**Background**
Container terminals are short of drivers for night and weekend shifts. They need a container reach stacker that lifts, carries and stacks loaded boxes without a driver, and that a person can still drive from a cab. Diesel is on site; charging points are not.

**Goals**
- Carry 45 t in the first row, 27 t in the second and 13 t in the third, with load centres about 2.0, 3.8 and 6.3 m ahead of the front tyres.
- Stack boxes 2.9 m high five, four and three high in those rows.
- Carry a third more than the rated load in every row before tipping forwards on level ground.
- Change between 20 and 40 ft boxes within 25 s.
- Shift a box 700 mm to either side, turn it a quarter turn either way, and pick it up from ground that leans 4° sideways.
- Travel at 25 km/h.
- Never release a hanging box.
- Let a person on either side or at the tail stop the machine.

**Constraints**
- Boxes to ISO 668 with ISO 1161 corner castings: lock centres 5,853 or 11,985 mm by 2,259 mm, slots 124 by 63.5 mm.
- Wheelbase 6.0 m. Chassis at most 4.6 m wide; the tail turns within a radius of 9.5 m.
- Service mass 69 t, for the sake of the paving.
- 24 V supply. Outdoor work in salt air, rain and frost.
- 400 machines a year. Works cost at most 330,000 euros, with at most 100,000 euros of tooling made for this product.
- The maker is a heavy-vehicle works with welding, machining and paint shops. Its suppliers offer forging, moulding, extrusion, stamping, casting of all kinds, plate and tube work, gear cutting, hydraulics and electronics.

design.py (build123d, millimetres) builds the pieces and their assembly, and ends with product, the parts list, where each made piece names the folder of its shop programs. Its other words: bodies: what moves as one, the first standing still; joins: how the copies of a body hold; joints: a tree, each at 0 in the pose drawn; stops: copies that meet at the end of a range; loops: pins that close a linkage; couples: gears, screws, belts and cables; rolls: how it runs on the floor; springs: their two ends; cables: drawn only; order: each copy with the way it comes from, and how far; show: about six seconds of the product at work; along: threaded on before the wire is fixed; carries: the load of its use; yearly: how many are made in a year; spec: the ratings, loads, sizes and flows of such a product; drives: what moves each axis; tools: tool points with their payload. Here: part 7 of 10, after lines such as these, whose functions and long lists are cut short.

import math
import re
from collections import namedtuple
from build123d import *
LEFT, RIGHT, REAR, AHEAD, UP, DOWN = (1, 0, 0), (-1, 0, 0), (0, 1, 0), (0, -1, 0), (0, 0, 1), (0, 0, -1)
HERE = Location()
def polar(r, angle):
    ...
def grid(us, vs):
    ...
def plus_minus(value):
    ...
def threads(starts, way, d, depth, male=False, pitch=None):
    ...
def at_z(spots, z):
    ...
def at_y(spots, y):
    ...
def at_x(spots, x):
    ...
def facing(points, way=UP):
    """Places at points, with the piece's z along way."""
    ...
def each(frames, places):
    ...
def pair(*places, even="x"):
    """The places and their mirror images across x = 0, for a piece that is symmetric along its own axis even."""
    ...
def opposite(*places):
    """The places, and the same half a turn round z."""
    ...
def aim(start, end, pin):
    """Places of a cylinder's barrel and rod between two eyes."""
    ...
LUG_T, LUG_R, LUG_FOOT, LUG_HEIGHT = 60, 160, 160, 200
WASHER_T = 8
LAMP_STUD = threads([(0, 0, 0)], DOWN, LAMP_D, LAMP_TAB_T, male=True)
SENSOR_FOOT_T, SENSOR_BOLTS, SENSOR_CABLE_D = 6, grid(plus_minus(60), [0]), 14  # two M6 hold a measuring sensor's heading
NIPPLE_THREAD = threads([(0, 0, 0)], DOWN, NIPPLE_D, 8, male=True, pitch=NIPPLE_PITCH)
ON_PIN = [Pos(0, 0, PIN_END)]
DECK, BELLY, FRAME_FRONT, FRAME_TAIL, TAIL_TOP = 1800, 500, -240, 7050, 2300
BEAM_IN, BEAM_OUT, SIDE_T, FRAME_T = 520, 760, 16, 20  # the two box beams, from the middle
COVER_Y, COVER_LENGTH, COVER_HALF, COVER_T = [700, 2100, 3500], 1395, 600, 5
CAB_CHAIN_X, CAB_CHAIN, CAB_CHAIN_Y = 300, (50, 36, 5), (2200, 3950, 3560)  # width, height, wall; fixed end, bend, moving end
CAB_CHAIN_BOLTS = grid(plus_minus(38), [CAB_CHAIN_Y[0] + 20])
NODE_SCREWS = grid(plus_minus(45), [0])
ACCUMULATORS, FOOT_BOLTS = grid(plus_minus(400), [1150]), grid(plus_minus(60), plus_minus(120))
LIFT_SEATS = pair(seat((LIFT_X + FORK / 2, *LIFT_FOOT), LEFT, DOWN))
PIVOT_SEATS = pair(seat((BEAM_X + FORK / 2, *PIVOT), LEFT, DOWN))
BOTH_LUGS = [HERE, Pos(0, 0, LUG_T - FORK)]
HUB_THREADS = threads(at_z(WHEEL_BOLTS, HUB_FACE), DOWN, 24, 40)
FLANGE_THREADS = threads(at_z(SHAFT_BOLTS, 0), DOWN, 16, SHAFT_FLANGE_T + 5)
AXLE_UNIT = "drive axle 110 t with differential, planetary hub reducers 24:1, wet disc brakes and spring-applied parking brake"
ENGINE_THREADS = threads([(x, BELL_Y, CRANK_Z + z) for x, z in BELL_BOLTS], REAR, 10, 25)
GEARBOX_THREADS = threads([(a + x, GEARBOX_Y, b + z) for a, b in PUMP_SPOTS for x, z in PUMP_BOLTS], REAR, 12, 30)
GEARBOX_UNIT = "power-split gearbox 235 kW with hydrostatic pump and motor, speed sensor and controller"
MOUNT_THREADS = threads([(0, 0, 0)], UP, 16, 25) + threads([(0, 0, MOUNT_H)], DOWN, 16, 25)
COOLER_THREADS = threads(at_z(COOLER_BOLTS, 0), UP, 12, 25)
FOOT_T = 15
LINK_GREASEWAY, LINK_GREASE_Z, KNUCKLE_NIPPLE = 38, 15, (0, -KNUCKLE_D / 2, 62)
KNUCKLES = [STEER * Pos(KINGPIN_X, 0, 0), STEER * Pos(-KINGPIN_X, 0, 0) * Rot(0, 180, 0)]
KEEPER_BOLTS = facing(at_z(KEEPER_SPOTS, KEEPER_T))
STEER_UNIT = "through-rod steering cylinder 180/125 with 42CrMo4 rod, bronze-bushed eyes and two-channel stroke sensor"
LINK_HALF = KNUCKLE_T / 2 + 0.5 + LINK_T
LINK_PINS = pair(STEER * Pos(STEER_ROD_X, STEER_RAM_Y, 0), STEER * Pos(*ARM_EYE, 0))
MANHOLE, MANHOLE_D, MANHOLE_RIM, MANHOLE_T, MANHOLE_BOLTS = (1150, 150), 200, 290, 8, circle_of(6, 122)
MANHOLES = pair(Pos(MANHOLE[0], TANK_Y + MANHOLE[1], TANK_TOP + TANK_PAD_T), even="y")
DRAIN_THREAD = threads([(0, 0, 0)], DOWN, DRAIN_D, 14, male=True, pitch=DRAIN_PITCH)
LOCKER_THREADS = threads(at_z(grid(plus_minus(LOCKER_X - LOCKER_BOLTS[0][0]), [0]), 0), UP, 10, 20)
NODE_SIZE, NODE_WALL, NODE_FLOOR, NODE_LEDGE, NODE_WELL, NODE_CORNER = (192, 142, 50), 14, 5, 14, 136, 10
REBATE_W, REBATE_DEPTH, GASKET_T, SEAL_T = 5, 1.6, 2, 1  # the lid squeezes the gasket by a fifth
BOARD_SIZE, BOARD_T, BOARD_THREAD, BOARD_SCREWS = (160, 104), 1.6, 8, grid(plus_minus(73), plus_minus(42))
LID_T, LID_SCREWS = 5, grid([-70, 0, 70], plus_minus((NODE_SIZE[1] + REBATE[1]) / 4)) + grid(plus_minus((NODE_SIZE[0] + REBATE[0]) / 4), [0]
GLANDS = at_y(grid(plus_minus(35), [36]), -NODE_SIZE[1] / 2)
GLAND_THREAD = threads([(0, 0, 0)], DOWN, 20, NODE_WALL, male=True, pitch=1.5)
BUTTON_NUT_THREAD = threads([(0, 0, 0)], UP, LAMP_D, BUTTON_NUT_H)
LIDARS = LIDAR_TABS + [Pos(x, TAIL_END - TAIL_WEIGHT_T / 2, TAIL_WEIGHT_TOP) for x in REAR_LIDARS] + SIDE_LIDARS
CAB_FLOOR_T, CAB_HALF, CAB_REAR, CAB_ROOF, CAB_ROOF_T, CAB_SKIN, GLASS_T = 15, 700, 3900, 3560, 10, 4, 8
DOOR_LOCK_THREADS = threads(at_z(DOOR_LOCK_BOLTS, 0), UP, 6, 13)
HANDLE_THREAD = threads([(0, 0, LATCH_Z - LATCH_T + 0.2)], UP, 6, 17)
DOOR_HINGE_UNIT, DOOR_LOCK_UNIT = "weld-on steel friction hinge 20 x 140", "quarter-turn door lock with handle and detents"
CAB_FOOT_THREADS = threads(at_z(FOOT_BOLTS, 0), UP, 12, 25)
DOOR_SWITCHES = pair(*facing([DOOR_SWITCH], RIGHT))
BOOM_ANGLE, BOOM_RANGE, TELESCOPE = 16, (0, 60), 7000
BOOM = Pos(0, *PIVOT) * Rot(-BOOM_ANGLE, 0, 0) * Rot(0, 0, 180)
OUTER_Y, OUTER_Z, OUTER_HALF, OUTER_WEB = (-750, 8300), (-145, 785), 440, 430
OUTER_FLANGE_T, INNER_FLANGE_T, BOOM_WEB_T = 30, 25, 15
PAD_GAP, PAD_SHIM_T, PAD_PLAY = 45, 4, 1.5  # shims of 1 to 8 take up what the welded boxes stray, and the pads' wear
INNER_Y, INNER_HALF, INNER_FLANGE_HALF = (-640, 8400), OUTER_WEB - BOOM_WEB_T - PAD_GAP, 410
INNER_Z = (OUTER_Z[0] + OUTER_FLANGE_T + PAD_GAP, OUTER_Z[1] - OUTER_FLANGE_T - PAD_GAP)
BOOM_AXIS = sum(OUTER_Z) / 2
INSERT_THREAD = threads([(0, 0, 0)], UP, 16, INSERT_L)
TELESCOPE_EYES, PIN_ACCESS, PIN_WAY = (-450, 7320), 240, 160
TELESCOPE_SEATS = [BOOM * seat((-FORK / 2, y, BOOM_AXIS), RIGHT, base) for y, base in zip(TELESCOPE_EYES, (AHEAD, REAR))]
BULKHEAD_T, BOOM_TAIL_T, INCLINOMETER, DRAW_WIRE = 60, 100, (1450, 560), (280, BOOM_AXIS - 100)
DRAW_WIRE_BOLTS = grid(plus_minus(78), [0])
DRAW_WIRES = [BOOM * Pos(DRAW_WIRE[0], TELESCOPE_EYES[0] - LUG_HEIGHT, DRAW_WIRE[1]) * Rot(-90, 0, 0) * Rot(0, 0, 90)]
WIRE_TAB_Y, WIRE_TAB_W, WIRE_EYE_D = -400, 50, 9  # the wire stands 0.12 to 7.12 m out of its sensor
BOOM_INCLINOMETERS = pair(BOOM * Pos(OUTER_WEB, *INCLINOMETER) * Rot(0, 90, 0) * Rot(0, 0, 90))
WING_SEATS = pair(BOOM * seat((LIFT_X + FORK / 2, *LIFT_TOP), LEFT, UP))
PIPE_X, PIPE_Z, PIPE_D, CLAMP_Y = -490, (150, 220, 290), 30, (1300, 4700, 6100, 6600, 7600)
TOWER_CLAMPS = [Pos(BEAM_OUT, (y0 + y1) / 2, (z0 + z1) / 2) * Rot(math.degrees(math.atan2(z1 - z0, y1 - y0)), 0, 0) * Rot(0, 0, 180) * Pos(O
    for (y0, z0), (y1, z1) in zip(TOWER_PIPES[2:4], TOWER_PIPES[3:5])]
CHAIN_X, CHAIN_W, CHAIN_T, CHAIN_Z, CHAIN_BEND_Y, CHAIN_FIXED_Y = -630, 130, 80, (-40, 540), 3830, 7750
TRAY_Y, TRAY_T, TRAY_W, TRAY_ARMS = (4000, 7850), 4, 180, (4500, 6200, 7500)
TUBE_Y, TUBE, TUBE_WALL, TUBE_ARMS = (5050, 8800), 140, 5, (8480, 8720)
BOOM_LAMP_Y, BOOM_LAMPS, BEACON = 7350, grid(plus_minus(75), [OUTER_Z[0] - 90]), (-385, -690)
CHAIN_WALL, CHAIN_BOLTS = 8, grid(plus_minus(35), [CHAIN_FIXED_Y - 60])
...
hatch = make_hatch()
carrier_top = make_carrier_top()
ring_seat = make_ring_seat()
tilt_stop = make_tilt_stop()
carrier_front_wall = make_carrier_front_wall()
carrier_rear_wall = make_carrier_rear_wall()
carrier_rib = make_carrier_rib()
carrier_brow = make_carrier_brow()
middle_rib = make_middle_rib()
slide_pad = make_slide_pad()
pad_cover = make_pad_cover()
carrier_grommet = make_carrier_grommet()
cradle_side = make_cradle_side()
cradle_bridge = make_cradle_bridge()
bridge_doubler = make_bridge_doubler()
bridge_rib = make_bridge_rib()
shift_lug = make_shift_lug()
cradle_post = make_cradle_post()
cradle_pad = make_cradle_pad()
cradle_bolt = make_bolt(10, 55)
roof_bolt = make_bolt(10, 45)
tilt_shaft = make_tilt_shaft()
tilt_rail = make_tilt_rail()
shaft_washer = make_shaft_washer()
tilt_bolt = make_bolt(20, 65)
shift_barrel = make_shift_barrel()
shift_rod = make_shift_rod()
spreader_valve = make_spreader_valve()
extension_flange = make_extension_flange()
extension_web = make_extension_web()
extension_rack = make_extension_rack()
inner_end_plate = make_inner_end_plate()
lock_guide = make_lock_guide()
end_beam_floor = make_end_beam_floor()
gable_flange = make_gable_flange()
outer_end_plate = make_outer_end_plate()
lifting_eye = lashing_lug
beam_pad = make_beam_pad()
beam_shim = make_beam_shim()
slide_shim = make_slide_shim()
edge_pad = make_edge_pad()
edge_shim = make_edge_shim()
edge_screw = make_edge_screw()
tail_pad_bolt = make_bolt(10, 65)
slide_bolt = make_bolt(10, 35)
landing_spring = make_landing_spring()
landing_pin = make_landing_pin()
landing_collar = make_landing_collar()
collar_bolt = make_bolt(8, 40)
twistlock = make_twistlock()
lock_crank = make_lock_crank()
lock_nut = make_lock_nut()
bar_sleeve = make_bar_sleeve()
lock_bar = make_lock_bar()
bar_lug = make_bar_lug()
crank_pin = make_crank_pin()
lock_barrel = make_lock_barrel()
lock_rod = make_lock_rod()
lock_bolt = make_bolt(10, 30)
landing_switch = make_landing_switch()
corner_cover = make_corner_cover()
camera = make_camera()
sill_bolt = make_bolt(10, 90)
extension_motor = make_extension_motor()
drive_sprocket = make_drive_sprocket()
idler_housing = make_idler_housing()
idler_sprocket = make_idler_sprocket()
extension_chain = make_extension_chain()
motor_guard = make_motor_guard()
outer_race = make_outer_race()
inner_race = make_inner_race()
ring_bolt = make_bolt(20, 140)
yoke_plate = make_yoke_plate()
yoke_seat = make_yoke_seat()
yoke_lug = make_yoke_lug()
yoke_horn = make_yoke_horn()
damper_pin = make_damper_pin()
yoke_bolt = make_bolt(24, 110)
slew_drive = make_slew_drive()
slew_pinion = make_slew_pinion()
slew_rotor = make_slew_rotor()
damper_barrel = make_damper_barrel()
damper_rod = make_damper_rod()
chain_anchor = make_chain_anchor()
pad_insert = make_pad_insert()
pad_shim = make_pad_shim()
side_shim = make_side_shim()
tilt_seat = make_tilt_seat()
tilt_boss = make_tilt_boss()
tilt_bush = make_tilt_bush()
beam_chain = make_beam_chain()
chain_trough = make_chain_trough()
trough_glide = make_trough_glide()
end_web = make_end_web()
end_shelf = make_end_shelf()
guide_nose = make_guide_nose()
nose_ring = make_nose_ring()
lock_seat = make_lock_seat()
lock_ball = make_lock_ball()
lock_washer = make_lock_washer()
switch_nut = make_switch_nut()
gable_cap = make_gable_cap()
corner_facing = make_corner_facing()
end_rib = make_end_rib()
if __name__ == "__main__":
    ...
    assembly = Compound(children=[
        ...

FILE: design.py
        BOOM * Pos(CHAIN_X, sum(TRAY_Y) / 2, CHAIN_Z[0] - CHAIN_T / 2) * chain_tray,  # Chain tray
        BOOM * Pos(0, BOOM_LAMP_Y, 0) * lamp_bar,  # Lamp bar
        *[place * pipe_clamp for place in [BOOM * Pos(0, y, 0) for y in CLAMP_Y]],  # Pipe clamp
        *[place * eye_bush for place in each(PIVOT_SEATS, IN_FORK)],  # Eye bush
        *[place * draw_wire_sensor for place in DRAW_WIRES],  # Draw-wire sensor
        BOOM * Pos(0, 0, INNER_Z[0] + INNER_FLANGE_T / 2) * inner_flange,  # Inner flange
        *[place * inner_web for place in pair(BOOM * Pos(INNER_HALF - BOOM_WEB_T / 2, 0, 0))],  # Inner web
        BOOM * Pos(DRAW_WIRE[0], WIRE_TAB_Y, DRAW_WIRE[1]) * wire_tab,  # Wire tab
        BOOM * Pos(0, TELESCOPE_EYES[1] + LUG_HEIGHT + BULKHEAD_T / 2, BOOM_AXIS) * bulkhead,  # Bulkhead
        *[place * dark_pin_lug for place in each(TELESCOPE_SEATS[1:], BOTH_LUGS)],  # Dark pin lug
        BOOM * Pos(0, 0, INNER_Z[1] - INNER_FLANGE_T / 2) * inner_flange,  # Inner flange
        *[place * nose_cheek for place in pair(BOOM * Pos(INNER_HALF - NOSE_T / 2, 0, 0))],  # Nose cheek
        BOOM * Pos(0, INNER_Y[1] + NOSE_T / 2, 0) * nose_back,  # Nose back
        *[place * nose_leg for place in pair(BOOM * Pos(LEG_IN + NOSE_T / 2, 0, 0))],  # Nose leg
        *[place * nose_diaphragm for place in NOSE_DIAPHRAGMS],  # Nose diaphragm
        BOOM * Pos(0, NOSE_FRONT - NOSE_T / 2, 0) * nose_face,  # Nose face
        BOOM * nose_top,  # Nose top
        *[place * leg_flange for place in pair(BOOM * Pos((INNER_HALF + LEG_IN) / 2, 8915, -865) * Rot(48, 0, 0))],  # Leg flange
        *[place * eye_sleeve for place in each(SWING_SEATS, IN_FORK)],  # Eye sleeve
        *[place * nose_ear for place in pair(BOOM * Pos(INNER_HALF + EAR_T / 2, *DAMPER_TOP))],  # Nose ear
        *[place * damper_pin for place in DAMPER_TOP_STUBS],  # Damper pin
        *[place * tube_arm for place in [BOOM * Pos(0, y, CHAIN_Z[1]) for y in TUBE_ARMS]],  # Tube arm
        BOOM * Pos(CHAIN_X, sum(TUBE_Y) / 2, CHAIN_Z[1]) * carrier_tube,  # Carrier tube

        *[place * chain_anchor for place in TUBE_ANCHORS],  # Chain anchor
        NOSE_CLAMP * pipe_clamp,  # Pipe clamp
        *[place * eye_bush for place in each(SWING_SEATS, IN_FORK)],  # Eye bush
        *[place * corner_pad for place in each(TAIL_PADS[0], ON_SHIM)],  # Corner pad
        *[place * pad_insert for place in corner_spots(TAIL_PADS[0], PAD_SHIM_T)],  # Pad insert
        *[place * pad_shim for place in TAIL_PADS[0]],  # Pad shim
        *[place * boom_pad for place in each(TAIL_PADS[1], ON_SHIM)],  # Boom pad
        *[place * side_shim for place in TAIL_PADS[1]],  # Side shim
        *[place * pad_bolt for place in pad_bolts(TAIL_PADS[1], BOOM_WEB_T)],  # Pad bolt
        *[place * telescope_barrel for place in TELESCOPE_PLACES[:1]],  # Telescope barrel
        *[place * telescope_rod for place in TELESCOPE_PLACES[1:]],  # Telescope rod
        *[place * boom_pad for place in each(SUPPORTS, ON_SHIM)],  # Boom pad
        *[place * side_shim for place in SUPPORTS],  # Side shim
        *[place * pad_bolt for place in pad_bolts(SUPPORTS, FRAME_T)],  # Pad bolt
        *[place * main_pin for place in TELESCOPE_SEATS[1:]],  # Main pin
        *[place * grease_nipple for place in each(TELESCOPE_SEATS[1:], ON_PIN)],  # Grease nipple
        *[place * keeper for place in TELESCOPE_SEATS[1:]],  # Keeper
        *[place * keeper_bolt for place in each(TELESCOPE_SEATS[1:], KEEPER_BOLTS)],  # Keeper bolt
        *[place * signal_lamp for place in each([BOOM], facing(at_y(SIGNAL_LAMPS, INNER_Y[1]), AHEAD))],  # Signal lamp
        *[place * main_pin for place in TELESCOPE_SEATS[:1]],  # Main pin
        *[place * grease_nipple for place in each(TELESCOPE_SEATS[:1], ON_PIN)],  # Grease nipple
        *[place * keeper for place in TELESCOPE_SEATS[:1]],  # Keeper
        *[place * keeper_bolt for place in each(TELESCOPE_SEATS[:1], KEEPER_BOLTS)],  # Keeper bolt
        *[place * corner_pad for place in each(MOUTH_PADS[0], ON_SHIM)],  # Corner pad
        *[place * pad_insert for place in corner_spots(MOUTH_PADS[0], PAD_SHIM_T)],  # Pad insert
        *[place * pad_shim for place in MOUTH_PADS[0]],  # Pad shim
        *[place * boom_pad for place in each(MOUTH_PADS[1], ON_SHIM)],  # Boom pad
        *[place * side_shim for place in MOUTH_PADS[1]],  # Side shim
        *[place * pad_bolt for place in pad_bolts(MOUTH_PADS[1], BOOM_WEB_T)],  # Pad bolt
        BOOM * Pos(CHAIN_X, 0, 0) * drag_chain,  # Drag chain
        *[place * chain_bolt for place in each([BOOM * Pos(CHAIN_X, 0, 0)], facing(at_z(CHAIN_BOLTS, CHAIN_Z[0] - CHAIN_T / 2 - TRAY_T), DOWN))],  # Chain bolt
        *[place * inclinometer for place in BOOM_INCLINOMETERS],  # Inclinometer
        *[place * work_lamp for place in each([BOOM], facing(at_y(BOOM_LAMPS, BOOM_LAMP_Y), REAR)) + WING_LAMPS],  # Work lamp
        BOOM * Pos(*BEACON, OUTER_Z[1]) * beacon,  # Beacon
        *[place * lift_barrel for place in [aim(*eyes, RIGHT)[0] for eyes in LIFT_EYES]],  # Lift barrel
        *[place * lift_rod for place in [aim(*eyes, RIGHT)[1] for eyes in LIFT_EYES]],  # Lift rod
        *[place * main_pin for place in LIFT_SEATS],  # Main pin
        *[place * grease_nipple for place in each(LIFT_SEATS, ON_PIN)],  # Grease nipple
        *[place * keeper for place in LIFT_SEATS],  # Keeper
        *[place * keeper_bolt for place in each(LIFT_SEATS, KEEPER_BOLTS)],  # Keeper bolt
        *[place * main_pin for place in PIVOT_SEATS],  # Main pin
        *[place * grease_nipple for place in each(PIVOT_SEATS, ON_PIN)],  # Grease nipple
        *[place * keeper for place in PIVOT_SEATS],  # Keeper
        *[place * keeper_bolt for place in each(PIVOT_SEATS, KEEPER_BOLTS)],  # Keeper bolt
        *[place * main_pin for place in WING_SEATS],  # Main pin
        *[place * grease_nipple for place in each(WING_SEATS, ON_PIN)],  # Grease nipple
        *[place * keeper for place in WING_SEATS],  # Keeper
        *[place * keeper_bolt for place in each(WING_SEATS, KEEPER_BOLTS)],  # Keeper bolt
        SPREADER * Pos(0, 0, MAIN_Z[0]) * main_bottom,  # Main bottom
        *[place * guide_strip for place in each(HALVES, [Pos(0, GUIDE_FACE - GUIDE_STRIP_T / 2, MAIN_ROOM[0] + GUIDE_HEIGHT / 2)])],  # Guide strip
        SPREADER * middle_web,  # Middle web
        *[place * chain_rail for place in each(HALVES, [Pos(0, 0, MAIN_MID - CHAIN_HALF - CHAIN_RAIL_GAP)])],  # Chain rail
        SPREADER * Pos(SPROCKET_X, SHELF_LEG_Y, MAIN_ROOM[0]) * shelf_leg,  # Shelf leg
        *[place * chain_anchor for place in BEAM_ANCHORS],  # Chain anchor
        *[place * chain_trough for place in each(HALVES, [Pos(0, BEAM_CHAIN_Y, TROUGH_Z)])],  # Chain trough
        *[place * trough_glide for place in each(HALVES, facing([(GLIDE_X, BEAM_CHAIN_Y, TROUGH_Z)], DOWN))],  # Trough glide
        SHELF * motor_shelf,  # Motor shelf
        SPREADER * Pos(0, MAIN_WEB_T / 2 - MAIN_HALF, 0) * main_front_web,  # Main front web
        SPREADER * Pos(0, MAIN_HALF - MAIN_WEB_T / 2, 0) * main_rear_web,  # Main rear web
        SPREADER * Pos(0, 0, MAIN_Z[1]) * main_top,  # Main top
        *[place * beam_doubler for place in each(HALVES, [Pos(TAIL_X + EXTENSION, 0, MAIN_Z[1])])],  # Beam doubler
        *[place * mouth_diaphragm for place in each(HALVES, [Pos(MAIN_COLLARS[0], 0, 0)])],  # Mouth diaphragm
        *[place * web_doubler for place in each(HALVES, [Pos(0, MAIN_HALF - MAIN_WEB_T - WEB_DOUBLER_T / 2, 0)])],  # Web doubler
        *[place * guide_strip for place in each(HALVES, [Pos(0, GUIDE_FACE - GUIDE_STRIP_T / 2, MAIN_ROOM[1] - GUIDE_HEIGHT / 2)])],  # Guide strip
        *[place * main_collar for place in [SPREADER * Pos(x, 0, 0) for x in MAIN_COLLARS]],  # Main collar
        *[place * shift_post_piece for place in SHIFT_STUBS[1]],  # Shift post
        *[place * post_gusset for place in each(HALVES, [Pos(SHIFT_EYE, -MAIN_HALF, SHIFT_Z) * Rot(0, turn, 0) for turn in (0, 180)])],  # Post gusset
        *[place * mouth_sill for place in each(HALVES, [Pos(0, 0, MAIN_Z[0])])],  # Mouth sill
        *[place * mouth_sill for place in each(HALVES, [Pos(-SILL_PITCH, 0, MAIN_Z[0])])],  # Mouth sill
        *[place * extension_stop for place in STOPS[0]],  # Extension stop
        SPREADER * Pos(HATCH_X, -MAIN_HALF, MAIN_MID) * hatch,  # Hatch
        *[place * cover_bolt for place in each([SPREADER * Pos(HATCH_X, -MAIN_HALF - CAB_SKIN, MAIN_MID)], facing(at_y(HATCH_BOLTS, 0), AHEAD))],  # Cover bolt
        SPREADER * Pos(0, 0, CARRIER_TOP) * carrier_top,  # Carrier top
        SPREADER * Pos(0, 0, CARRIER_TOP) * ring_seat,  # Ring seat
        *[place * tilt_stop for place in each(HALVES, [Pos(TILT_STOP_X, 0, 0)])],  # Tilt stop
        SPREADER * Pos(0, -CARRIER_IN - CARRIER_T / 2, 0) * carrier_front_wall,  # Carrier front wall
        SPREADER * Pos(0, CARRIER_IN + CARRIER_T / 2, 0) * carrier_rear_wall,  # Carrier rear wall
        *[place * carrier_rib for place in each(HALVES, pair(Pos(sum(CARRIER_HALF) / 2 - RIB_T / 2, -CARRIER_OUT - RIB_W / 2, (CARRIER_ROOF + CARRIER_BOTTOM) / 2) * Rot(0, -RIB_LEAN, 0)))],  # Carrier rib
        *[place * carrier_brow for place in each(HALVES, [Pos(0, -CARRIER_OUT - RIB_W / 2, -735)])],  # Carrier brow
        SPREADER * Pos(0, -CARRIER_OUT, -735 - CARRIER_T / 2) * middle_rib,  # Middle rib
        *[place * tilt_seat for place in [TILT_SHAFTS[1] * Pos(0, y, 0) for y in plus_minus(-CARRIER_OUT - (TILT_BOSS_L - CARRIER_T) / 2)]],  # Tilt seat
        *[place * tilt_boss for place in TILT_BOSSES],  # Tilt boss
        *[place * tilt_bush for place in TILT_BOSSES],  # Tilt bush
        *[place * lamp_tab for place in CARRIER_LAMPS],  # Lamp tab
        *[place * slide_pad for place in each(WALL_PAD_PLACES, ON_BEAM_SHIM)],  # Slide pad
        *[place * slide_shim for place in WALL_PAD_PLACES],  # Slide shim
        *[place * pad_cover for place in each(WALL_PAD_PLACES, [Pos(0, 0, -CARRIER_T)])],  # Pad cover
        *[place * long_slide_bolt for place in pad_bolts(WALL_PAD_PLACES, CARRIER_T + WASHER_T, SLIDE_PAD_BOLTS)],  # Long slide bolt
        *[place * carrier_grommet for place in each([SPREADER], facing(at_y([CARRIER_HOSES], CARRIER_IN), REAR))],  # Carrier grommet
        *[place * carrier_grommet for place in each(NOSE_DIAPHRAGMS[:1], [Pos(0, NOSE_WAY_Y, 0)])],  # Carrier grommet
        *[place * cradle_side for place in [SPREADER * Pos(0, y, 0) for y in plus_minus(CRADLE_HALF + TILT_T / 2)]],  # Cradle side
        *[place * cradle_bridge for place in each(HALVES, [Pos(0, 0, BRIDGE_Z)])],  # Cradle bridge
        *[place * bridge_doubler for place in each(HALVES, [Pos(0, 0, BRIDGE_Z)])],  # Bridge doubler
        *[place * bridge_rib for place in each(HALVES, [Pos(TILT_X + x, 0, 0) for x in plus_minus(72)])],  # Bridge rib
        *[place * shift_lug for place in each(HALVES, [Pos(0, -CRADLE_HALF - SHIFT_LUG_T / 2, 0)])],  # Shift lug
        *[place * cradle_post for place in SHIFT_STUBS[0]],  # Cradle post
        *[place * cradle_pad for place in CRADLE_PADS],  # Cradle pad
        *[place * cradle_bolt for place in pad_bolts(CRADLE_PADS, CRADLE_T, CRADLE_PAD_BOLTS)],  # Cradle bolt
        *[place * tilt_shaft for place in TILT_SHAFTS],  # Tilt shaft
        *[place * tilt_rail for place in [SPREADER * Pos(0, y, TILT_Z) for y in plus_minus(TILT_END + TILT_T / 2)]],  # Tilt rail
        *[place * shaft_washer for place in SHAFT_WASHERS],  # Shaft washer
        *[place * tilt_bolt for place in each(SHAFT_WASHERS, [Pos(0, 0, WASHER_T)])],  # Tilt bolt
        *[place * shift_barrel for place in [aim(*eyes, out)[0] for eyes, out in zip(SHIFT_EYES, (AHEAD, REAR))]],  # Shift barrel
        *[place * shift_rod for place in [aim(*eyes, REAR)[1] for eyes in SHIFT_EYES]],  # Shift rod
        *[place * end_washer for place in SHIFT_WASHERS],  # End washer
        *[place * washer_bolt for place in each(SHIFT_WASHERS, [Pos(0, 0, WASHER_T)])],  # Washer bolt
        *[place * spreader_valve for place in SPREADER_VALVES],  # Spreader valve
        *[place * foot_bolt for place in each(SPREADER_VALVES, facing(at_z(FOOT_BOLTS, FOOT_T)))],  # Foot bolt
        *[place * node_housing for place in SPREADER_NODES],  # Node housing
        *[place * bonded_seal for place in each(SPREADER_NODES, facing(at_z(NODE_SCREWS, NODE_FLOOR)))],  # Bonded seal
        *[place * node_bolt for place in each(SPREADER_NODES, facing(at_z(NODE_SCREWS, NODE_FLOOR + SEAL_T)))],  # Node bolt
        *[place * node_board for place in each(SPREADER_NODES, [Pos(0, 0, NODE_LEDGE)])],  # Node board
        *[place * board_screw for place in each(SPREADER_NODES, facing(at_z(BOARD_SCREWS, NODE_LEDGE + BOARD_T)))],  # Board screw
        *[place * cable_gland for place in each(SPREADER_NODES, facing(GLANDS, AHEAD))],  # Cable gland
        *[place * node_gasket for place in each(SPREADER_NODES, [Pos(0, 0, NODE_SIZE[2] - REBATE_DEPTH)])],  # Node gasket
        *[place * node_lid for place in each(SPREADER_NODES, [Pos(0, 0, NODE_SIZE[2])])],  # Node lid
        *[place * lid_screw for place in each(SPREADER_NODES, facing(at_z(LID_SCREWS, NODE_SIZE[2] + LID_T)))],  # Lid screw
        *[place * work_lamp for place in CARRIER_LAMPS],  # Work lamp
        *[place * extension_flange for place in each(HALVES, [Pos(0, EXTENSION_Y, MAIN_MID - EXTENSION_HALF + EXTENSION_FLANGE_T / 2)])],  # Extension flange
        *[place * extension_web for place in each(HALVES, [Pos(0, EXTENSION_Y + y, MAIN_MID) for y in END_WEB_Y])],  # Extension web
        *[place * extension_flange for place in each(HALVES, [Pos(0, EXTENSION_Y, MAIN_MID + EXTENSION_HALF - EXTENSION_FLANGE_T / 2)])],  # Extension flange
        *[place * extension_rack for place in each(HALVES, [Pos(0, 0, RACK_Z)])],  # Extension rack
        *[place * stop_dog for place in DOGS],  # Stop dog
        *[place * beam_chain for place in each(HALVES, [Pos(0, BEAM_CHAIN_Y, 0)])],  # Beam chain
        *[place * inner_end_plate for place in each(ENDS, [Pos(END_T / 2 - END_HALF, 0, 0)])],  # Inner end plate
        *[place * end_web for place in each(ENDS, [Pos(0, EXTENSION_Y + y, 0) for y in END_WEB_Y])],  # End web
        *[place * end_shelf for place in each(ENDS, [Pos(0, EXTENSION_Y, MAIN_MID - EXTENSION_HALF + EXTENSION_FLANGE_T / 2)])],  # End shelf
        *[place * lock_guide for place in GUIDES],  # Lock guide
        *[place * guide_nose for place in NOSES],  # Guide nose
        *[place * nose_ring for place in GUIDES],  # Nose ring
        *[place * lock_seat for place in CRANKS],  # Lock seat
        *[place * lock_ball for place in CRANKS],  # Lock ball
        *[place * end_beam_floor for place in each(ENDS, [Pos(0, 0, END_UNDER)])],  # End beam floor
        *[place * gable_flange for place in ENDS],  # Gable flange
        *[place * outer_end_plate for place in each(ENDS, [Pos(END_HALF - END_T / 2, 0, 0)])],  # Outer end plate
        *[place * gable_cap for place in each(ENDS, [Pos(END_HALF + FACING_T / 2, 0, 0)])],  # Gable cap
        *[place * corner_facing for place in each(ENDS, each([Pos(END_HALF + FACING_T / 2, 0, 0)], opposite(HERE)))],  # Corner facing
        *[place * end_rib for place in each(ENDS, [Pos(END_HALF + END_RIB[0] / 2, 0, 0)])],  # End rib
        *[place * lifting_eye for place in each(ENDS, [Pos(-END_HALF, y, -1590) * Rot(0, 0, -90) for y in plus_minus(930)])],  # Lifting eye
        *[place * sensor_tab for place in CAMERAS],  # Sensor tab
        *[place * beam_pad for place in each(BEAM_TAIL_PADS[0], ON_BEAM_SHIM)],  # Beam pad
        *[place * beam_shim for place in BEAM_TAIL_PADS[0]],  # Beam shim
        *[place * slide_pad for place in each(BEAM_TAIL_PADS[1], ON_BEAM_SHIM)],  # Slide pad
        *[place * slide_shim for place in BEAM_TAIL_PADS[1]],  # Slide shim
        *[place * tail_pad_bolt for place in pad_bolts(BEAM_TAIL_PADS[0], EXTENSION_FLANGE_T, SLIDE_PAD_BOLTS)],  # Tail pad bolt
        *[place * slide_bolt for place in pad_bolts(BEAM_TAIL_PADS[1], EXTENSION_WEB_T, SLIDE_PAD_BOLTS)],  # Slide bolt
        *[place * cab_grommet for place in each(ENDS, facing(at_x([END_CABLE_WAY], END_T - END_HALF), RIGHT))],  # Cab grommet
        *[place * landing_spring for place in each(LANDINGS, [Pos(0, 0, LANDING_LIFT - 5)])],  # Landing spring
        *[place * landing_pin for place in LANDINGS],  # Landing pin
        *[place * landing_collar for place in LANDINGS],  # Landing collar
        *[place * collar_bolt for place in each(LANDINGS, [Pos(0, 0, GUIDE_H + COLLAR_H)])],  # Collar bolt
        *[place * twistlock for place in LOCKS],  # Twistlock
        *[place * lock_crank for place in CRANKS],  # Lock crank
        *[place * lock_washer for place in each(CRANKS, [Pos(0, 0, CRANK_T)])],  # Lock washer
        *[place * lock_nut for place in each(CRANKS, [Pos(0, 0, CRANK_T + LOCK_WASHER_T)])],  # Lock nut
        *[place * bar_sleeve for place in CRANK_PINS],  # Bar sleeve
        *[place * lock_bar for place in each(ENDS, [Pos(0, 0, BAR_Z)])],  # Lock bar
        *[place * bar_lug for place in each(ENDS, [Pos(LOCK_RAM_X, BAR_LUG_Y, 0)])],  # Bar lug
        *[place * crank_pin for place in CRANK_PINS],  # Crank pin
        *[place * lock_barrel for place in ENDS],  # Lock barrel
        *[place * lock_rod for place in ENDS],  # Lock rod
        *[place * lock_bolt for place in each(ENDS, facing([(-END_HALF, y, LOCK_RAM_Z) for y in LOCK_RAM_BOLTS], RIGHT))],  # Lock bolt
        *[place * lock_bolt for place in each(ENDS, facing([(LOCK_RAM_X, BAR_LUG_Y + BAR_LUG_T, LOCK_RAM_Z)], REAR))],  # Lock bolt
        *[place * landing_switch for place in SWITCHES],  # Landing switch
        *[place * switch_nut for place in SWITCHES],  # Switch nut
        *[place * corner_cover for place in CORNERS],  # Corner cover
        *[place * cap_bolt for place in each(CORNERS, facing(at_z(grid(plus_minus(END_HALF - END_T / 2), [CORNER_BOLT_Y]), END_TOP + CORNER_T)))],  # Cap bolt
        *[place * camera for place in CAMERAS],  # Camera
        *[place * extension_stop for place in STOPS[1]],  # Extension stop
        *[place * beam_pad for place in each(BEAM_MOUTH_PADS[0], ON_BEAM_SHIM)],  # Beam pad
        *[place * beam_shim for place in BEAM_MOUTH_PADS[0]],  # Beam shim
        *[place * slide_pad for place in each(BEAM_MOUTH_PADS[1], ON_BEAM_SHIM)],  # Slide pad
        *[place * slide_shim for place in BEAM_MOUTH_PADS[1]],  # Slide shim

        *[place * sill_bolt for place in pad_bolts(BEAM_MOUTH_PADS[0][::2], MAIN_FLANGE_T + MAIN_COLLAR_RIM, SLIDE_PAD_BOLTS)],  # Sill bolt
        *[place * roof_bolt for place in pad_bolts(BEAM_MOUTH_PADS[0][1::2], MAIN_FLANGE_T, SLIDE_PAD_BOLTS)],  # Roof bolt
        *[place * slide_bolt for place in pad_bolts(BEAM_MOUTH_PADS[1], MAIN_WEB_T, SLIDE_PAD_BOLTS)],  # Slide bolt
        *[place * guide_block for place in GUIDE_BLOCKS],  # Guide block
        *[place * guide_bolt for place in each(GUIDE_BLOCKS, facing(at_z(GUIDE_BOLTS, -MAIN_FLANGE_T), DOWN))],  # Guide bolt
        *[place * edge_shim for place in EDGE_PADS],  # Edge shim
        *[place * edge_pad for place in each(EDGE_PADS, ON_BEAM_SHIM)],  # Edge pad
        *[place * edge_screw for place in each(EDGE_PADS, facing(at_z(grid([0], EDGE_SCREWS), BEAM_SHIM_T + SLIDE_PAD_T - EDGE_SCREW_SEAT)))],  # Edge screw
        SHELF * extension_motor,  # Extension motor
        SHELF * drive_sprocket,  # Drive sprocket
        *[place * foot_bolt for place in each([SHELF], facing(at_z(MOTOR_BOLTS, FOOT_T)))],  # Foot bolt
        IDLER * idler_housing,  # Idler housing
        IDLER * idler_sprocket,  # Idler sprocket
        *[place * foot_bolt for place in each([IDLER], facing(at_z(FOOT_BOLTS, FOOT_T)))],  # Foot bolt
        SPREADER * Pos(0, 0, MAIN_MID) * extension_chain,  # Extension chain
        SPREADER * Pos(0, -150, 0) * motor_guard,  # Motor guard
        *[place * foot_bolt for place in each([SPREADER], facing(at_x(GUARD_BOLTS, NOTCH_X + GUARD_T), LEFT))],  # Foot bolt
        SPREADER * outer_race,  # Outer race
        SPREADER * inner_race,  # Inner race
        *[place * ring_bolt for place in each([SPREADER], facing(at_z(RING_BOLTS, RING_TOP)))],  # Ring bolt
        SPREADER * Pos(0, 0, YOKE_TOP) * yoke_plate,  # Yoke plate
        SPREADER * Pos(0, 0, YOKE_TOP - YOKE_T) * Rot(0, 180, 0) * yoke_seat,  # Yoke seat
        *[place * yoke_lug for place in each(SWING_SEATS, BOTH_LUGS[::-1])],  # Yoke lug
        *[place * yoke_horn for place in pair(SPREADER * Pos(HORN_X + 20, 0, 0))],  # Yoke horn
        *[place * damper_pin for place in DAMPER_FOOT_STUBS],  # Damper pin
        *[place * yoke_bolt for place in each([SPREADER], facing(at_z(YOKE_BOLTS, YOKE_TOP)))],  # Yoke bolt
        *[place * slew_drive for place in each([SPREADER], SLEW_DRIVES)],  # Slew drive
        *[place * slew_pinion for place in each([SPREADER], SLEW_DRIVES)],  # Slew pinion
        *[place * slew_rotor for place in each([SPREADER], SLEW_DRIVES)],  # Slew rotor
        *[place * valve_bolt for place in each(each([SPREADER], SLEW_DRIVES), facing(at_z(SLEW_BOLTS, FRAME_T)))],  # Valve bolt
        *[place * main_pin for place in SWING_SEATS],  # Main pin
        *[place * grease_nipple for place in each(SWING_SEATS, ON_PIN)],  # Grease nipple
        *[place * keeper for place in SWING_SEATS],  # Keeper
        *[place * keeper_bolt for place in each(SWING_SEATS, KEEPER_BOLTS)],  # Keeper bolt
        *[place * damper_barrel for place in [aim(*eyes, LEFT)[0] for eyes in DAMPER_EYES]],  # Damper barrel
        *[place * damper_rod for place in [aim(*eyes, LEFT)[1] for eyes in DAMPER_EYES]],  # Damper rod
        *[place * end_washer for place in DAMPER_WASHERS],  # End washer
        *[place * washer_bolt for place in each(DAMPER_WASHERS, [Pos(0, 0, WASHER_T)])],  # Washer bolt
        *[place * grease_nipple for place in each(LINK_PINS, [Pos(0, 0, LINK_HALF + 10)]) + each(KNUCKLES, facing([KNUCKLE_NIPPLE], AHEAD))],  # Grease nipple
        *[place * cap_bolt for place in each(MANHOLES, facing(at_z(MANHOLE_BOLTS, MANHOLE_T)))],  # Cap bolt
        *[place * chain_bolt for place in facing([(CAB_CHAIN_X + x, y, DECK + COVER_T + CAB_CHAIN[2]) for x, y in CAB_CHAIN_BOLTS])],  # Chain bolt
        *[place * pad_bolt for place in corner_spots(TAIL_PADS[0], -INNER_FLANGE_T, DOWN) + corner_spots(MOUTH_PADS[0], -OUTER_FLANGE_T, DOWN)],  # Pad bolt
        *[place * foot_bolt for place in each(STOPS[0] + STOPS[1], facing(at_z(STOP_BOLTS, 0), DOWN))],  # Foot bolt
        *[place * cover_bolt for place in each(HALVES, facing(at_y(BEAM_CHAIN_BOLTS, EXTENSION_Y + EXTENSION_W / 2), REAR))],  # Cover bolt
        *[place * inclinometer for place in SPREADER_INCLINOMETERS],  # Inclinometer
        *[place * sensor_bolt for place in each(LIDARS + BOOM_INCLINOMETERS + SPREADER_INCLINOMETERS + CAMERAS, facing(at_z(SENSOR_BOLTS, SENSOR_FOOT_T)))],  # Sensor bolt
        *[place * sensor_bolt for place in each(DRAW_WIRES, facing(at_z(DRAW_WIRE_BOLTS, SENSOR_FOOT_T)))],  # Sensor bolt
        *[place * switch_nut for place in DOOR_SWITCHES],  # Switch nut
        *[place * pipe_clamp for place in TOWER_CLAMPS],  # Pipe clamp
    ])


# ---- Product

RED, GREY, MID_GREY, BLACK, CAB_GREY, GLASS = "#d5261c paint", "#44525f paint", "#626d77 paint", "#2e3339 paint", "#3c444d paint", "clear"
GEAR_STEEL = "case-hardening steel 16MnCr5"
STRONG_STEEL = "structural steel S690QL"
SIDES = ("left", "right")
BOOM_OUT, BOOM_UP = ((0, *polar(1, angle - BOOM_ANGLE)) for angle in (180, 90))
BOOM_IN, BOOM_DOWN = ((0, *polar(1, angle - BOOM_ANGLE)) for angle in (0, -90))


def made(folder, finish, material="structural steel S355"):
    return {"folder": folder, "material": material, "finish": finish}


def bought(name, finish, kg, listed=None, **more):
    return {"bought": name, "finish": finish, "grams": round(1000 * kg, 1), **({"threads": listed} if listed else {}), **more}


def copies(text):
    """Names of copies from a list such as "Keeper 1 3-4, Engine"."""
    names = []
    for item in text.split(", "):
        piece, runs = re.fullmatch(r"(.+?)((?: [\d-]+)*)", item).groups()
        for run in runs.split() or ["1"]:
            ends = [int(end) for end in run.split("-")]
            names += [f"{piece}-{k}" for k in range(ends[0], ends[-1] + 1)]
    return names


def join(copy, how, others):
    return [[copy, other, how] for other in copies(others)]


def way_in(moves):
    """moves: (direction, distance), from the piece's place outward."""
    if len(moves) > 1:
        return {"path": [[distance * w for w in way] for way, distance in moves]}
    return {"from": list(moves[0][0]), "travel": moves[0][1]} if moves else {}


def put(text, *moves):
    return {"put": copies(text), **way_in(moves)}


def fit(group, steps, *moves):
    """A group that is built aside, and then put in."""
    return [{"group": group, "steps": steps}, {"put": [f"@{group}"], **way_in(moves)}]


def run_out(side):
    """An extension beam is run out a little while the pads go into its mouth."""
    bodies = [f"{SIDES[side]} beam", f"{SIDES[side]} lock bar", *[f"{name} {2 * side + k}" for name in ("landing pin", "lock") for k in (1, 2)]]
    return {copy: [plus_minus(400)[side], 0, 0] for body in bodies for copy in BODIES[body]}


def mouth_pads(side):
    """Shims, pads and guide blocks of one mouth. The blocks get their pads aside."""
    out, across = (LEFT, RIGHT)[side], (REAR, AHEAD)[side]
    steps = [put(f"Slide {piece} {11 + side}", (out, 310), (across, 2000)) for piece in ("shim", "pad")]
    for k, way, set_back in ((2 * side + 1, DOWN, SILL_PITCH), (2 * side + 2, UP, 0)):
        steps += [put(f"Beam {piece} {k + 4}", (out, 310 + set_back), (way, 2000)) for piece in ("shim", "pad")]
        on_block = [put(text, (across, 100)) for text in (f"Edge shim {k + 4}", f"Edge pad {k + 4}", f"Edge screw {2 * k + 7}-{2 * k + 8}")]
        steps += fit(f"guide block {k}", [put(f"Guide block {k}"), *on_block], (out, 580 + set_back), (way, 2000))
    return [{**step, "aside": run_out(side)} if "put" in step else step for step in steps]


def put_in(steps):
    return [copy for step in steps for copy in step.get("put") or put_in(step["steps"])]


def boom_run_out():
    """So is the inner boom."""
    return {copy: [700 * w for w in BOOM_OUT] for copy in put_in(INNER_BOOM_STEPS) if copy in BODIES["inner boom"]}


def corner_pads(numbers, *moves):
    """Corner pads get their inserts aside, and go in with their shims."""
    def steps(k):
        back = BOOM_UP if k in (1, 2, 7, 8) else BOOM_DOWN
        return [put(f"Corner pad {k}"), put(f"Pad insert {3 * k - 2}-{3 * k}", (back, 200)), put(f"Pad shim {k}", (back, 200))]

    return [step for k in numbers for step in fit(f"corner pad {k}", steps(k), *moves)]


def with_boom_out(steps):
    return [{**step, "aside": boom_run_out()} if "put" in step else step for step in steps]


def hinge(name, on, moves, at, axis, limits=None, **more):
    return {"name": name, "type": "hinge", "on": on, "moves": moves, "at": list(at), "axis": list(axis), **({"range": list(limits)} if limits else {}), **more}


def slide(name, on, moves, at, axis, limits, **more):
    return {**hinge(name, on, moves, at, axis, limits, **more), "type": "slide"}


def origin(place):
    return list(place.position)


def cylinder(name, base, far, eyes, pin, limits):
    """The joints of a cylinder between two bodies, and the pin that closes its loop."""
    way = (Vector(eyes[1]) - Vector(eyes[0])).normalized()
    joints = [hinge(f"{name} eye", base, f"{name} barrel", eyes[0], pin), slide(f"{name} stroke", f"{name} barrel", f"{name} rod", eyes[0], way, limits)]
    return joints, {"between": [f"{name} rod", far], "at": list(eyes[1]), "axis": list(pin)}


def stop(joint, at, first, second):
    return {"joint": joint, "at": at, "between": [first, second]}


def drive(joint, fixed, moving, rated, peak, speed, brake=True, **more):
    return {"joint": joint, "by": [fixed, moving], "rated": round(rated), "peak": round(peak), "speed": speed, "brake": brake, **more}


def push(bore, pressure, rod=0):
    """Force of a cylinder in N, at a pressure in MPa."""
    return pressure * math.pi * (bore**2 - rod**2) / 4


PIECES = {
    "Axle seat": made("axle_seat", RED),
    "Front plate": made("front_plate", RED),
    "Inner side plate": made("inner_side_plate", RED),
    "Cross plate": made("cross_plate", RED),
    "Rear cross plate": made("rear_cross_plate", RED),
    "Rear deck": made("rear_deck", RED),
    "Tower tie": made("tower_tie", RED),
    "Top flange": made("top_flange", RED),
    "Belly flange": made("belly_flange", RED),
    "Arch flange": made("arch_flange", RED),
    "Tower front flange": made("tower_front_flange", RED),
    "Tower rear flange": made("tower_rear_flange", RED),
    "Tail flange": made("tail_flange", RED),
    "Diaphragm": made("diaphragm", RED),
    "Rear diaphragm": made("rear_diaphragm", RED),
    "Shelf backer": made("shelf_backer", RED),
    "Outer side plate": made("outer_side_plate", RED),
    "Pin boss": made("pin_boss", RED),
    "Tail plate": made("tail_plate", RED),
    "Axle hanger": made("axle_hanger", RED),
    "Hanger sleeve": made("eye_sleeve", RED),
    "Lift shelf": made("lift_shelf", RED),
    "Lift gusset": made("lift_gusset", RED),
    "Lift floor": made("lift_floor", RED),
    "Pin lug": made("pin_lug", RED),
    "Mount bracket": made("mount_bracket", RED),
    "Cooler bearer": made("cooler_bearer", RED),
    "Front deck": made("front_deck", RED),
    "Lashing lug": made("lashing_lug", RED),
    "Weight bracket": made("weight_bracket", RED),
    "Weight seat": made("weight_seat", RED),
    "Weight horn": made("weight_horn", RED),
    "Fender rib": made("fender_rib", RED),
    "Fender": made("fender", RED),
    "Fender skirt": made("fender_skirt", RED),
    "Lamp bracket": made("lamp_bracket", GREY),
    "Lamp tab": made("lamp_tab", GREY),
    "Sensor tab": made("sensor_tab", GREY),
    "Stair cheek": made("stair_cheek", RED),
    "Stair back": made("stair_back", RED),
    "Tread": made("tread", "light grey paint"),
    "Step bracket": made("step_bracket", RED),
    "Platform arm": made("platform_arm", RED),
    "Platform": made("platform", RED),
    "Platform skirt": made("platform_skirt", RED),
    "Rail foot": made("rail_foot", "dark red paint"),
    "Handrail": made("handrail", "dark red paint"),
    "Knee rail": made("knee_rail", "dark red paint"),
    "Grab rail": made("grab_rail", "light grey paint"),
    "Rail cap": made("rail_cap", "light grey paint"),
    "Locker floor": made("locker_floor", RED),
    "Locker ledge": made("locker_ledge", RED),
    "Cab rail": made("cab_rail", RED),
    "Eye bush": made("eye_bush", "bronze", "phosphor bronze"),
    "Frame grommet": bought("rubber grommet for a hole of 220 in plate of 16", "black rubber", 0.3),
    "Fender grommet": bought("rubber grommet for a hole of 30 in plate of 8", "black rubber", 0.01),
    "Drive axle": bought(AXLE_UNIT, BLACK, 2500),
    "Drive hub": bought(AXLE_UNIT, BLACK, 560, HUB_THREADS),
    "Axle pinion": bought(AXLE_UNIT, BLACK, 45, FLANGE_THREADS),
    "Axle bolt": bought("long hexagon bolt M24x520 class 10.9", "zinc steel", 2.0, threads([(0, 0, -520)], UP, 24, 73, male=True)),
    "Propeller shaft": bought("cardan shaft 14 kN m, 1500 long", "black paint", 75),
    "Shaft bolt": {"bought": "ISO4017 M16x40"},
    "Cooler": bought("cooler pack for water, charge air and oil", "aluminium", 110, COOLER_THREADS),
    "Cooler bolt": {"bought": "ISO4017 M12x40"},
    "Fan boot": bought("wrap-round EPDM fan boot 800 with two worm-drive band clips", "black rubber", 1.2),
    "Engine mount": bought("rubber mount 120 x 70 M16", "black paint", 2.5, MOUNT_THREADS),
    "Mount bolt": {"bought": "ISO4017 M16x50"},
    "Engine": bought("six-cylinder turbo diesel 7.7 L 235 kW 1300 N m with fan, fan shroud, starter and alternator 24 V 110 A", "#2f5d48 paint", 750, ENGINE_THREADS),
    "Transmission": bought(GEARBOX_UNIT, "#2b2e33 paint", 780, GEARBOX_THREADS),
    "Output flange": bought(GEARBOX_UNIT, "steel", 25, FLANGE_THREADS),
    "Bell bolt": {"bought": "ISO4017 M10x30"},
    "Main pump": bought("load-sensing piston pump 130 cm3 28 MPa with through-drive gear pump, SAE C", "black paint", 68),
    "Pump bolt": {"bought": "ISO4017 M12x40"},
    "Main valve": bought("proportional load-sensing valve bank, 6 sections, coils 24 V 1 A", "#2b2e33 paint", 95),
    "Valve bolt": {"bought": "ISO4017 M16x50"},
    "Accumulator": bought("brake accumulator 6 L 21 MPa with clamp", "black paint", 22),
    "Foot bolt": {"bought": "ISO4017 M12x30"},
    "Steer beam plate": made("steer_beam_plate", BLACK),
    "Steer beam web": made("steer_beam_web", BLACK),
    "Kingpin boss": made("kingpin_boss", BLACK),
    "Dark pin lug": made("pin_lug", GREY),
    "Knuckle sleeve": made("knuckle_sleeve", BLACK),
    "Steering arm": made("steering_arm", BLACK),
    "Link bush": made("link_bush", "bronze", "phosphor bronze"),
    "Knuckle cheek": made("knuckle_cheek", BLACK),
    "Knuckle flange": made("knuckle_flange", BLACK),
    "Spindle": made("spindle", BLACK, "alloy steel 42CrMo4"),
    "Kingpin cup": bought("tapered roller bearing 33220, 100x180x63, with sealing ring", "steel", 2.4),
    "Kingpin cone": bought("tapered roller bearing 33220, 100x180x63, with sealing ring", "steel", 4.5),
    "Kingpin shim": made("kingpin_shim", "stainless steel", "stainless steel 304"),
    "Kingpin": made("kingpin", "zinc steel", "alloy steel 42CrMo4"),
    "Retainer": made("retainer", "zinc steel"),
    "Retainer bolt": {"bought": "ISO4017 M24x70"},
    "Steering barrel": bought(STEER_UNIT, BLACK, 105),
    "Steering rod": bought(STEER_UNIT, "chrome", 130),
    "Steering bolt": {"bought": "ISO4017 M20x50"},
    "Steering link": made("steering_link", BLACK),
    "Link pin": made("link_pin", "zinc steel", "alloy steel 42CrMo4"),
    "End washer": made("end_washer", "zinc steel"),
    "Washer bolt": {"bought": "ISO4017 M16x35"},
    "Hub barrel": made("hub_barrel", BLACK),
    "Hub flange": made("hub_flange", BLACK),
    "Abutment ring": made("abutment_ring", "blackened steel", "alloy steel 42CrMo4"),
    "Inner hub cup": bought("cup of a separable tapered roller bearing 32032", "steel", 2.7),
    "Inner hub cone": bought("cone of a separable tapered roller bearing 32032, with sealing ring", "steel", 5.1),
    "Hub cup": bought("cup of a separable tapered roller bearing 32026", "steel", 1.8),
    "Hub cone": bought("cone of a separable tapered roller bearing 32026, with sealing ring", "steel", 3.2),
    "Hub shim": made("hub_shim", "stainless steel", "stainless steel 304"),
    "Hub retainer": made("hub_retainer", "zinc steel"),
    "Wedge washer": bought("wedge-lock washer pair DIN 25201 M20", "zinc steel", 0.009),
    "Hub bolt": {"bought": "ISO4017 M20x65"},
    "Hub cap": made("hub_cap", BLACK),
    "Cap bolt": {"bought": "ISO4017 M8x25"},
    "Main pin": made("main_pin", "zinc steel", "alloy steel 42CrMo4"),
    "Grease nipple": bought("button-head grease nipple DIN 3404 M16x1.5", "zinc steel", 0.03, NIPPLE_THREAD),
    "Keeper": made("keeper", "zinc steel"),
    "Keeper bolt": {"bought": "ISO4017 M16x45"},
    "Front tyre": bought("wheel 18.00-25 40 PR on a 13.00-25 rim, offset 310", "black rubber", 390),
    "Front rim": bought("wheel 18.00-25 40 PR on a 13.00-25 rim, offset 310", "#4a555f paint", 190),
    "Front wheel bolt": {"bought": "ISO4017 M24x70"},
    "Rear tyre": bought("wheel 18.00-25 40 PR on a 13.00-25 rim, offset 100", "black rubber", 390),
    "Rear rim": bought("wheel 18.00-25 40 PR on a 13.00-25 rim, offset 100", "#4a555f paint", 180),
    "Rear wheel bolt": {"bought": "ISO4017 M24x55"},
    "Side weight": made("side_weight", RED),
    "Side weight bolt": {"bought": "ISO4017 M24x240"},
    "Tank back": made("tank_back", RED),
    "Tank shell": made("tank_shell", RED),
    "Oil tank shell": made("oil_tank_shell", RED),
    "Tank end": made("tank_end", RED),
    "Tank pad": made("tank_pad", RED),
    "Filter pad": made("filter_pad", RED),
    "Filler neck": made("filler_neck", RED),
    "Fuel nozzle": made("fuel_nozzle", RED),
    "Tank baffle": made("tank_baffle", RED),
    "Fuel pickup": made("fuel_pickup", RED),
    "Oil pickup": made("oil_pickup", RED),
    "Drain boss": made("drain_boss", RED),
    "Drain plug": bought("magnetic drain plug DIN 910 M20x1.5 with sealing ring", "zinc steel", 0.08, DRAIN_THREAD),
    "Manhole ring": made("manhole_ring", RED),
    "Cleaning cover": bought("tank cleaning cover 290 with NBR seal, level sender 24 V and return port", "aluminium", 2.5),
    "Tank bolt": {"bought": "ISO4017 M16x30"},
    "Filler cap": bought("vented rubber filler plug 80", "black rubber", 0.4),
    "Oil breather": bought("push-in filler cap 80 with breather filter 10 um", "black plastic", 0.6),
    "Urea tank": bought("urea tank 35 L with dosing pump", "black plastic", 45),
    "Air cleaner": bought("cyclone air cleaner 13 inch", "black plastic", 14),
    "Silencer": bought("insulated exhaust silencer with particle filter, SCR catalyst and heat shield", "stainless steel", 95),
    "Return filter": bought("tank-top return filter 600 L/min with flange seal", "black paint", 20),
    "Battery": bought("battery 12 V 145 Ah with terminal fuse and covers, in its hold-down tray", "black plastic", 42, LOCKER_THREADS),
    "Autonomy computer": bought("sealed autonomy computer 24 V 300 W with inertial unit, satellite receiver and radio", "aluminium", 14, LOCKER_THREADS),
    "Power box": bought("power box 24 V 200 A with isolator, fuses, two-channel safety relay and contactors", "light grey plastic", 12, LOCKER_THREADS),
    "Locker bolt": {"bought": "ISO4017 M10x25"},
    "Locker cover": made("locker_cover", RED),
    "Cover bolt": {"bought": "ISO4017 M8x16"},
    "Node housing": made("node_housing", "aluminium", "aluminium 6061-T6"),
    "Bonded seal": bought("bonded seal M6, 6.7 x 11 x 1", "zinc steel", 0.0004),
    "Node bolt": {"bought": "ISO4017 M6x16"},
    "Node board": made("node_board", "green", "FR4"),
    "Board screw": {"bought": "ISO7045 M3x8"},
    "Cable gland": bought("cable gland M20x1.5 IP67, long thread", "black plastic", 0.03, GLAND_THREAD),
    "Node gasket": made("node_gasket", "black rubber", "rubber EPDM"),
    "Node lid": made("node_lid", "aluminium", "aluminium 5052-H32"),
    "Lid screw": {"bought": "ISO7045 M4x12"},
    "Deck cover": made("deck_cover", "grey paint"),
    "Engine cover": made("engine_cover", "grey paint"),
    "Grommet": bought("rubber grommet for a hole of 60 in plate of 5", "black rubber", 0.03),
    "Cab chain": bought("drag chain 50 x 36 R 86 with end brackets", "black plastic", 2),
    "Deck weight": made("deck_weight", RED),
    "Deck weight bolt": bought("long hexagon bolt M24x520 class 10.9", "zinc steel", 2.0, threads([(0, 0, -520)], UP, 24, 73, male=True)),
    "Tail weight": made("tail_weight", RED),
    "Tail weight bolt": bought("long hexagon bolt M24x340 class 10.9", "zinc steel", 1.4, threads([(0, 0, -340)], UP, 24, 73, male=True)),
    "Left top weight": made("left_top_weight", RED, "cast iron"),
    "Right top weight": made("right_top_weight", RED, "cast iron"),
    "Tail lamp": bought("LED rear lamp cluster 24 V 15 W in a guard, with steel sleeves for its bolts", "#23262b plastic", 6),
    "Tail lamp bolt": {"bought": "ISO4017 M12x70"},
    "Top weight bolt": {"bought": "ISO4017 M20x80"},
    "Work lamp": bought("LED work lamp 24 V 40 W", "white plastic", 1.2, LAMP_STUD),
    "Indicator": bought("LED indicator 24 V 5 W", "orange plastic", 0.4, LAMP_STUD),
    "Marker lamp": bought("LED marker lamp 24 V 3 W", "white plastic", 0.2, LAMP_STUD),
    "Reflector": bought("self-adhesive amber side reflector 120 x 36", "orange plastic", 0.025),
    "Fender mat": bought("self-adhesive anti-slip tread mat 560 x 440", "light grey plastic", 0.9),
    "Lidar": bought("3D lidar 24 V 18 W, 100 m, field 360 x 90 deg", "black plastic", 0.9),
    "Sensor bolt": {"bought": "ISO4017 M6x16"},
    "Travel alarm": bought("horn and travel alarm 24 V 30 W, 112 dB", "black plastic", 0.6, LAMP_STUD),
    "Stop button": bought("two-channel emergency stop button in a housing, 24 V 4 A", "red plastic", 0.3, LAMP_STUD),
    "Button nut": bought("thin nut ISO 4035 M8", "zinc steel", 0.003, BUTTON_NUT_THREAD),
    "Cab floor": made("cab_floor", CAB_GREY),
    "Cab hanger": made("cab_hanger", CAB_GREY),
    "Chain anchor": made("chain_anchor", GREY),
    "Cab ram lug": made("cab_ram_lug", CAB_GREY),
    "Stub pin": made("stub_pin", GREY),
    "Cab pillar": made("cab_pillar", CAB_GREY),
    "Front pillar": made("front_pillar", CAB_GREY),
    "Cab rail tube": made("cab_rail_tube", CAB_GREY),
    "Cab cowl": made("cab_cowl", "grey paint"),
    "Cowl panel": made("cowl_panel", "grey paint"),
    "Cab back": made("cab_back", CAB_GREY),
    "Cab roof": made("cab_roof", "light grey paint"),
    "Cab header": made("cab_header", CAB_GREY),
    "Door": made("door", CAB_GREY),
    "Door hinge": bought(DOOR_HINGE_UNIT, "blackened steel", 0.3),
    "Door knuckle": bought(DOOR_HINGE_UNIT, "blackened steel", 0.15),
    "Door stop": made("door_stop", CAB_GREY),
    "Switch tab": made("switch_tab", CAB_GREY),
    "Door switch": bought("flush inductive safety switch M12x1, range 4 mm, 24 V", "steel", 0.04, DOOR_SWITCH_THREAD),
    "Door lock": bought(DOOR_LOCK_UNIT, "black plastic", 0.2, DOOR_LOCK_THREADS),
    "Door handle": bought(DOOR_LOCK_UNIT, "black plastic", 0.3, HANDLE_THREAD),
    "Door bolt": {"bought": "ISO4017 M6x16"},
    "Door latch": made("door_latch", "zinc steel"),
    "Latch washer": {"bought": "ISO7089 M6"},
    "Slide block": made("slide_block", "natural plastic", "PA6"),
    "Pad bolt": {"bought": "ISO4017 M16x55"},
    "Seat": bought("air-sprung seat with armrests", "black fabric", 45, CAB_FOOT_THREADS),
    "Steering column": bought("steering column with steer-by-wire wheel and pedals, CAN", "black plastic", 25, CAB_FOOT_THREADS),
    "Console": bought("console with joystick, display, load limiter and stop button, 24 V 40 W", "black plastic", 18, CAB_FOOT_THREADS),
    "Windscreen": bought("curved laminated windscreen 8", GLASS, 48),
    "Door glass": bought("toughened door glass 5", GLASS, 13),
    "Rear glass": bought("toughened rear glass 5", GLASS, 14),
    "Roof glass": bought("laminated roof glass 8", GLASS, 16),
    "Cab grommet": bought("rubber grommet for a hole of 60 in plate of 15", "black rubber", 0.05),
    "Roof grommet": bought("rubber grommet for a hole of 60 in plate of 10", "black rubber", 0.04),
    "Antenna": bought("satellite and radio antenna", "white plastic", 0.5, LAMP_STUD),
    "Cab ram foot": made("cab_ram_foot", CAB_GREY),
    "Bracket bolt": {"bought": "ISO4017 M12x40"},
    "Cab barrel": bought("hydraulic cylinder 63/40 x 1800 with holding valve", "grey paint", 26),
    "Cab rod": bought("hydraulic cylinder 63/40 x 1800 with holding valve", "chrome", 21),
    "Outer flange": made("outer_flange", GREY),
    "Outer web": made("outer_web", GREY),
    "Boom tail plate": made("boom_tail_plate", GREY),
    "Mouth collar": made("mouth_collar", GREY),
    "Roof doubler": made("roof_doubler", GREY),
    "Wing bottom": made("wing_bottom", GREY),
    "Wing front": made("wing_front", GREY),
    "Wing rear": made("wing_rear", GREY),
    "Wing top": made("wing_top", GREY),
    "Wing lug": made("wing_lug", GREY),
    "Wing cap": made("wing_cap", GREY),
    "Wing cheek": made("wing_cheek", GREY),
    "Wing rib": made("wing_rib", GREY),
    "Wing outer lug": made("wing_outer_lug", GREY),
    "Horn doubler": made("horn_doubler", GREY),
    "Horn floor": made("horn_floor", GREY),
    "Horn rear": made("horn_rear", GREY),
    "Horn cover": made("horn_cover", GREY),
    "Horn front": made("horn_front", GREY),
    "Pivot ear": made("pivot_ear", GREY),
    "Eye sleeve": made("eye_sleeve", GREY),
    "Tray arm": made("tray_arm", GREY),
    "Chain tray": made("chain_tray", GREY),
    "Lamp bar": made("lamp_bar", GREY),
    "Pipe clamp": bought("weld-on steel pipe clamp for three pipes of 30, DIN 3015", "zinc steel", 1.5),
    "Draw-wire sensor": bought("draw-wire sensor 8 m, two channels, CAN", "aluminium", 3),
    "Inner flange": made("inner_flange", GREY),
    "Inner web": made("inner_web", GREY),
    "Wire tab": made("wire_tab", GREY),
    "Bulkhead": made("bulkhead", GREY),
    "Nose cheek": made("nose_cheek", GREY, STRONG_STEEL),
    "Nose back": made("nose_back", GREY, STRONG_STEEL),
    "Nose leg": made("nose_leg", GREY, STRONG_STEEL),
    "Nose diaphragm": made("nose_diaphragm", GREY, STRONG_STEEL),
    "Nose face": made("nose_face", GREY, STRONG_STEEL),
    "Nose top": made("nose_top", GREY, STRONG_STEEL),
    "Leg flange": made("leg_flange", GREY, STRONG_STEEL),
    "Nose ear": made("nose_ear", GREY),
    "Damper pin": made("damper_pin", GREY, "alloy steel 42CrMo4"),
    "Tube arm": made("tube_arm", GREY),

    "Carrier tube": made("carrier_tube", "#5a6c7e paint"),
    "Corner pad": made("corner_pad", "natural plastic", "PA6"),
    "Pad insert": bought("knurled steel insert M16 for nylon, 30 x 30", "zinc steel", 0.12, INSERT_THREAD),
    "Pad shim": made("pad_shim", "zinc steel"),
    "Long slide bolt": {"bought": "ISO4017 M10x50"},
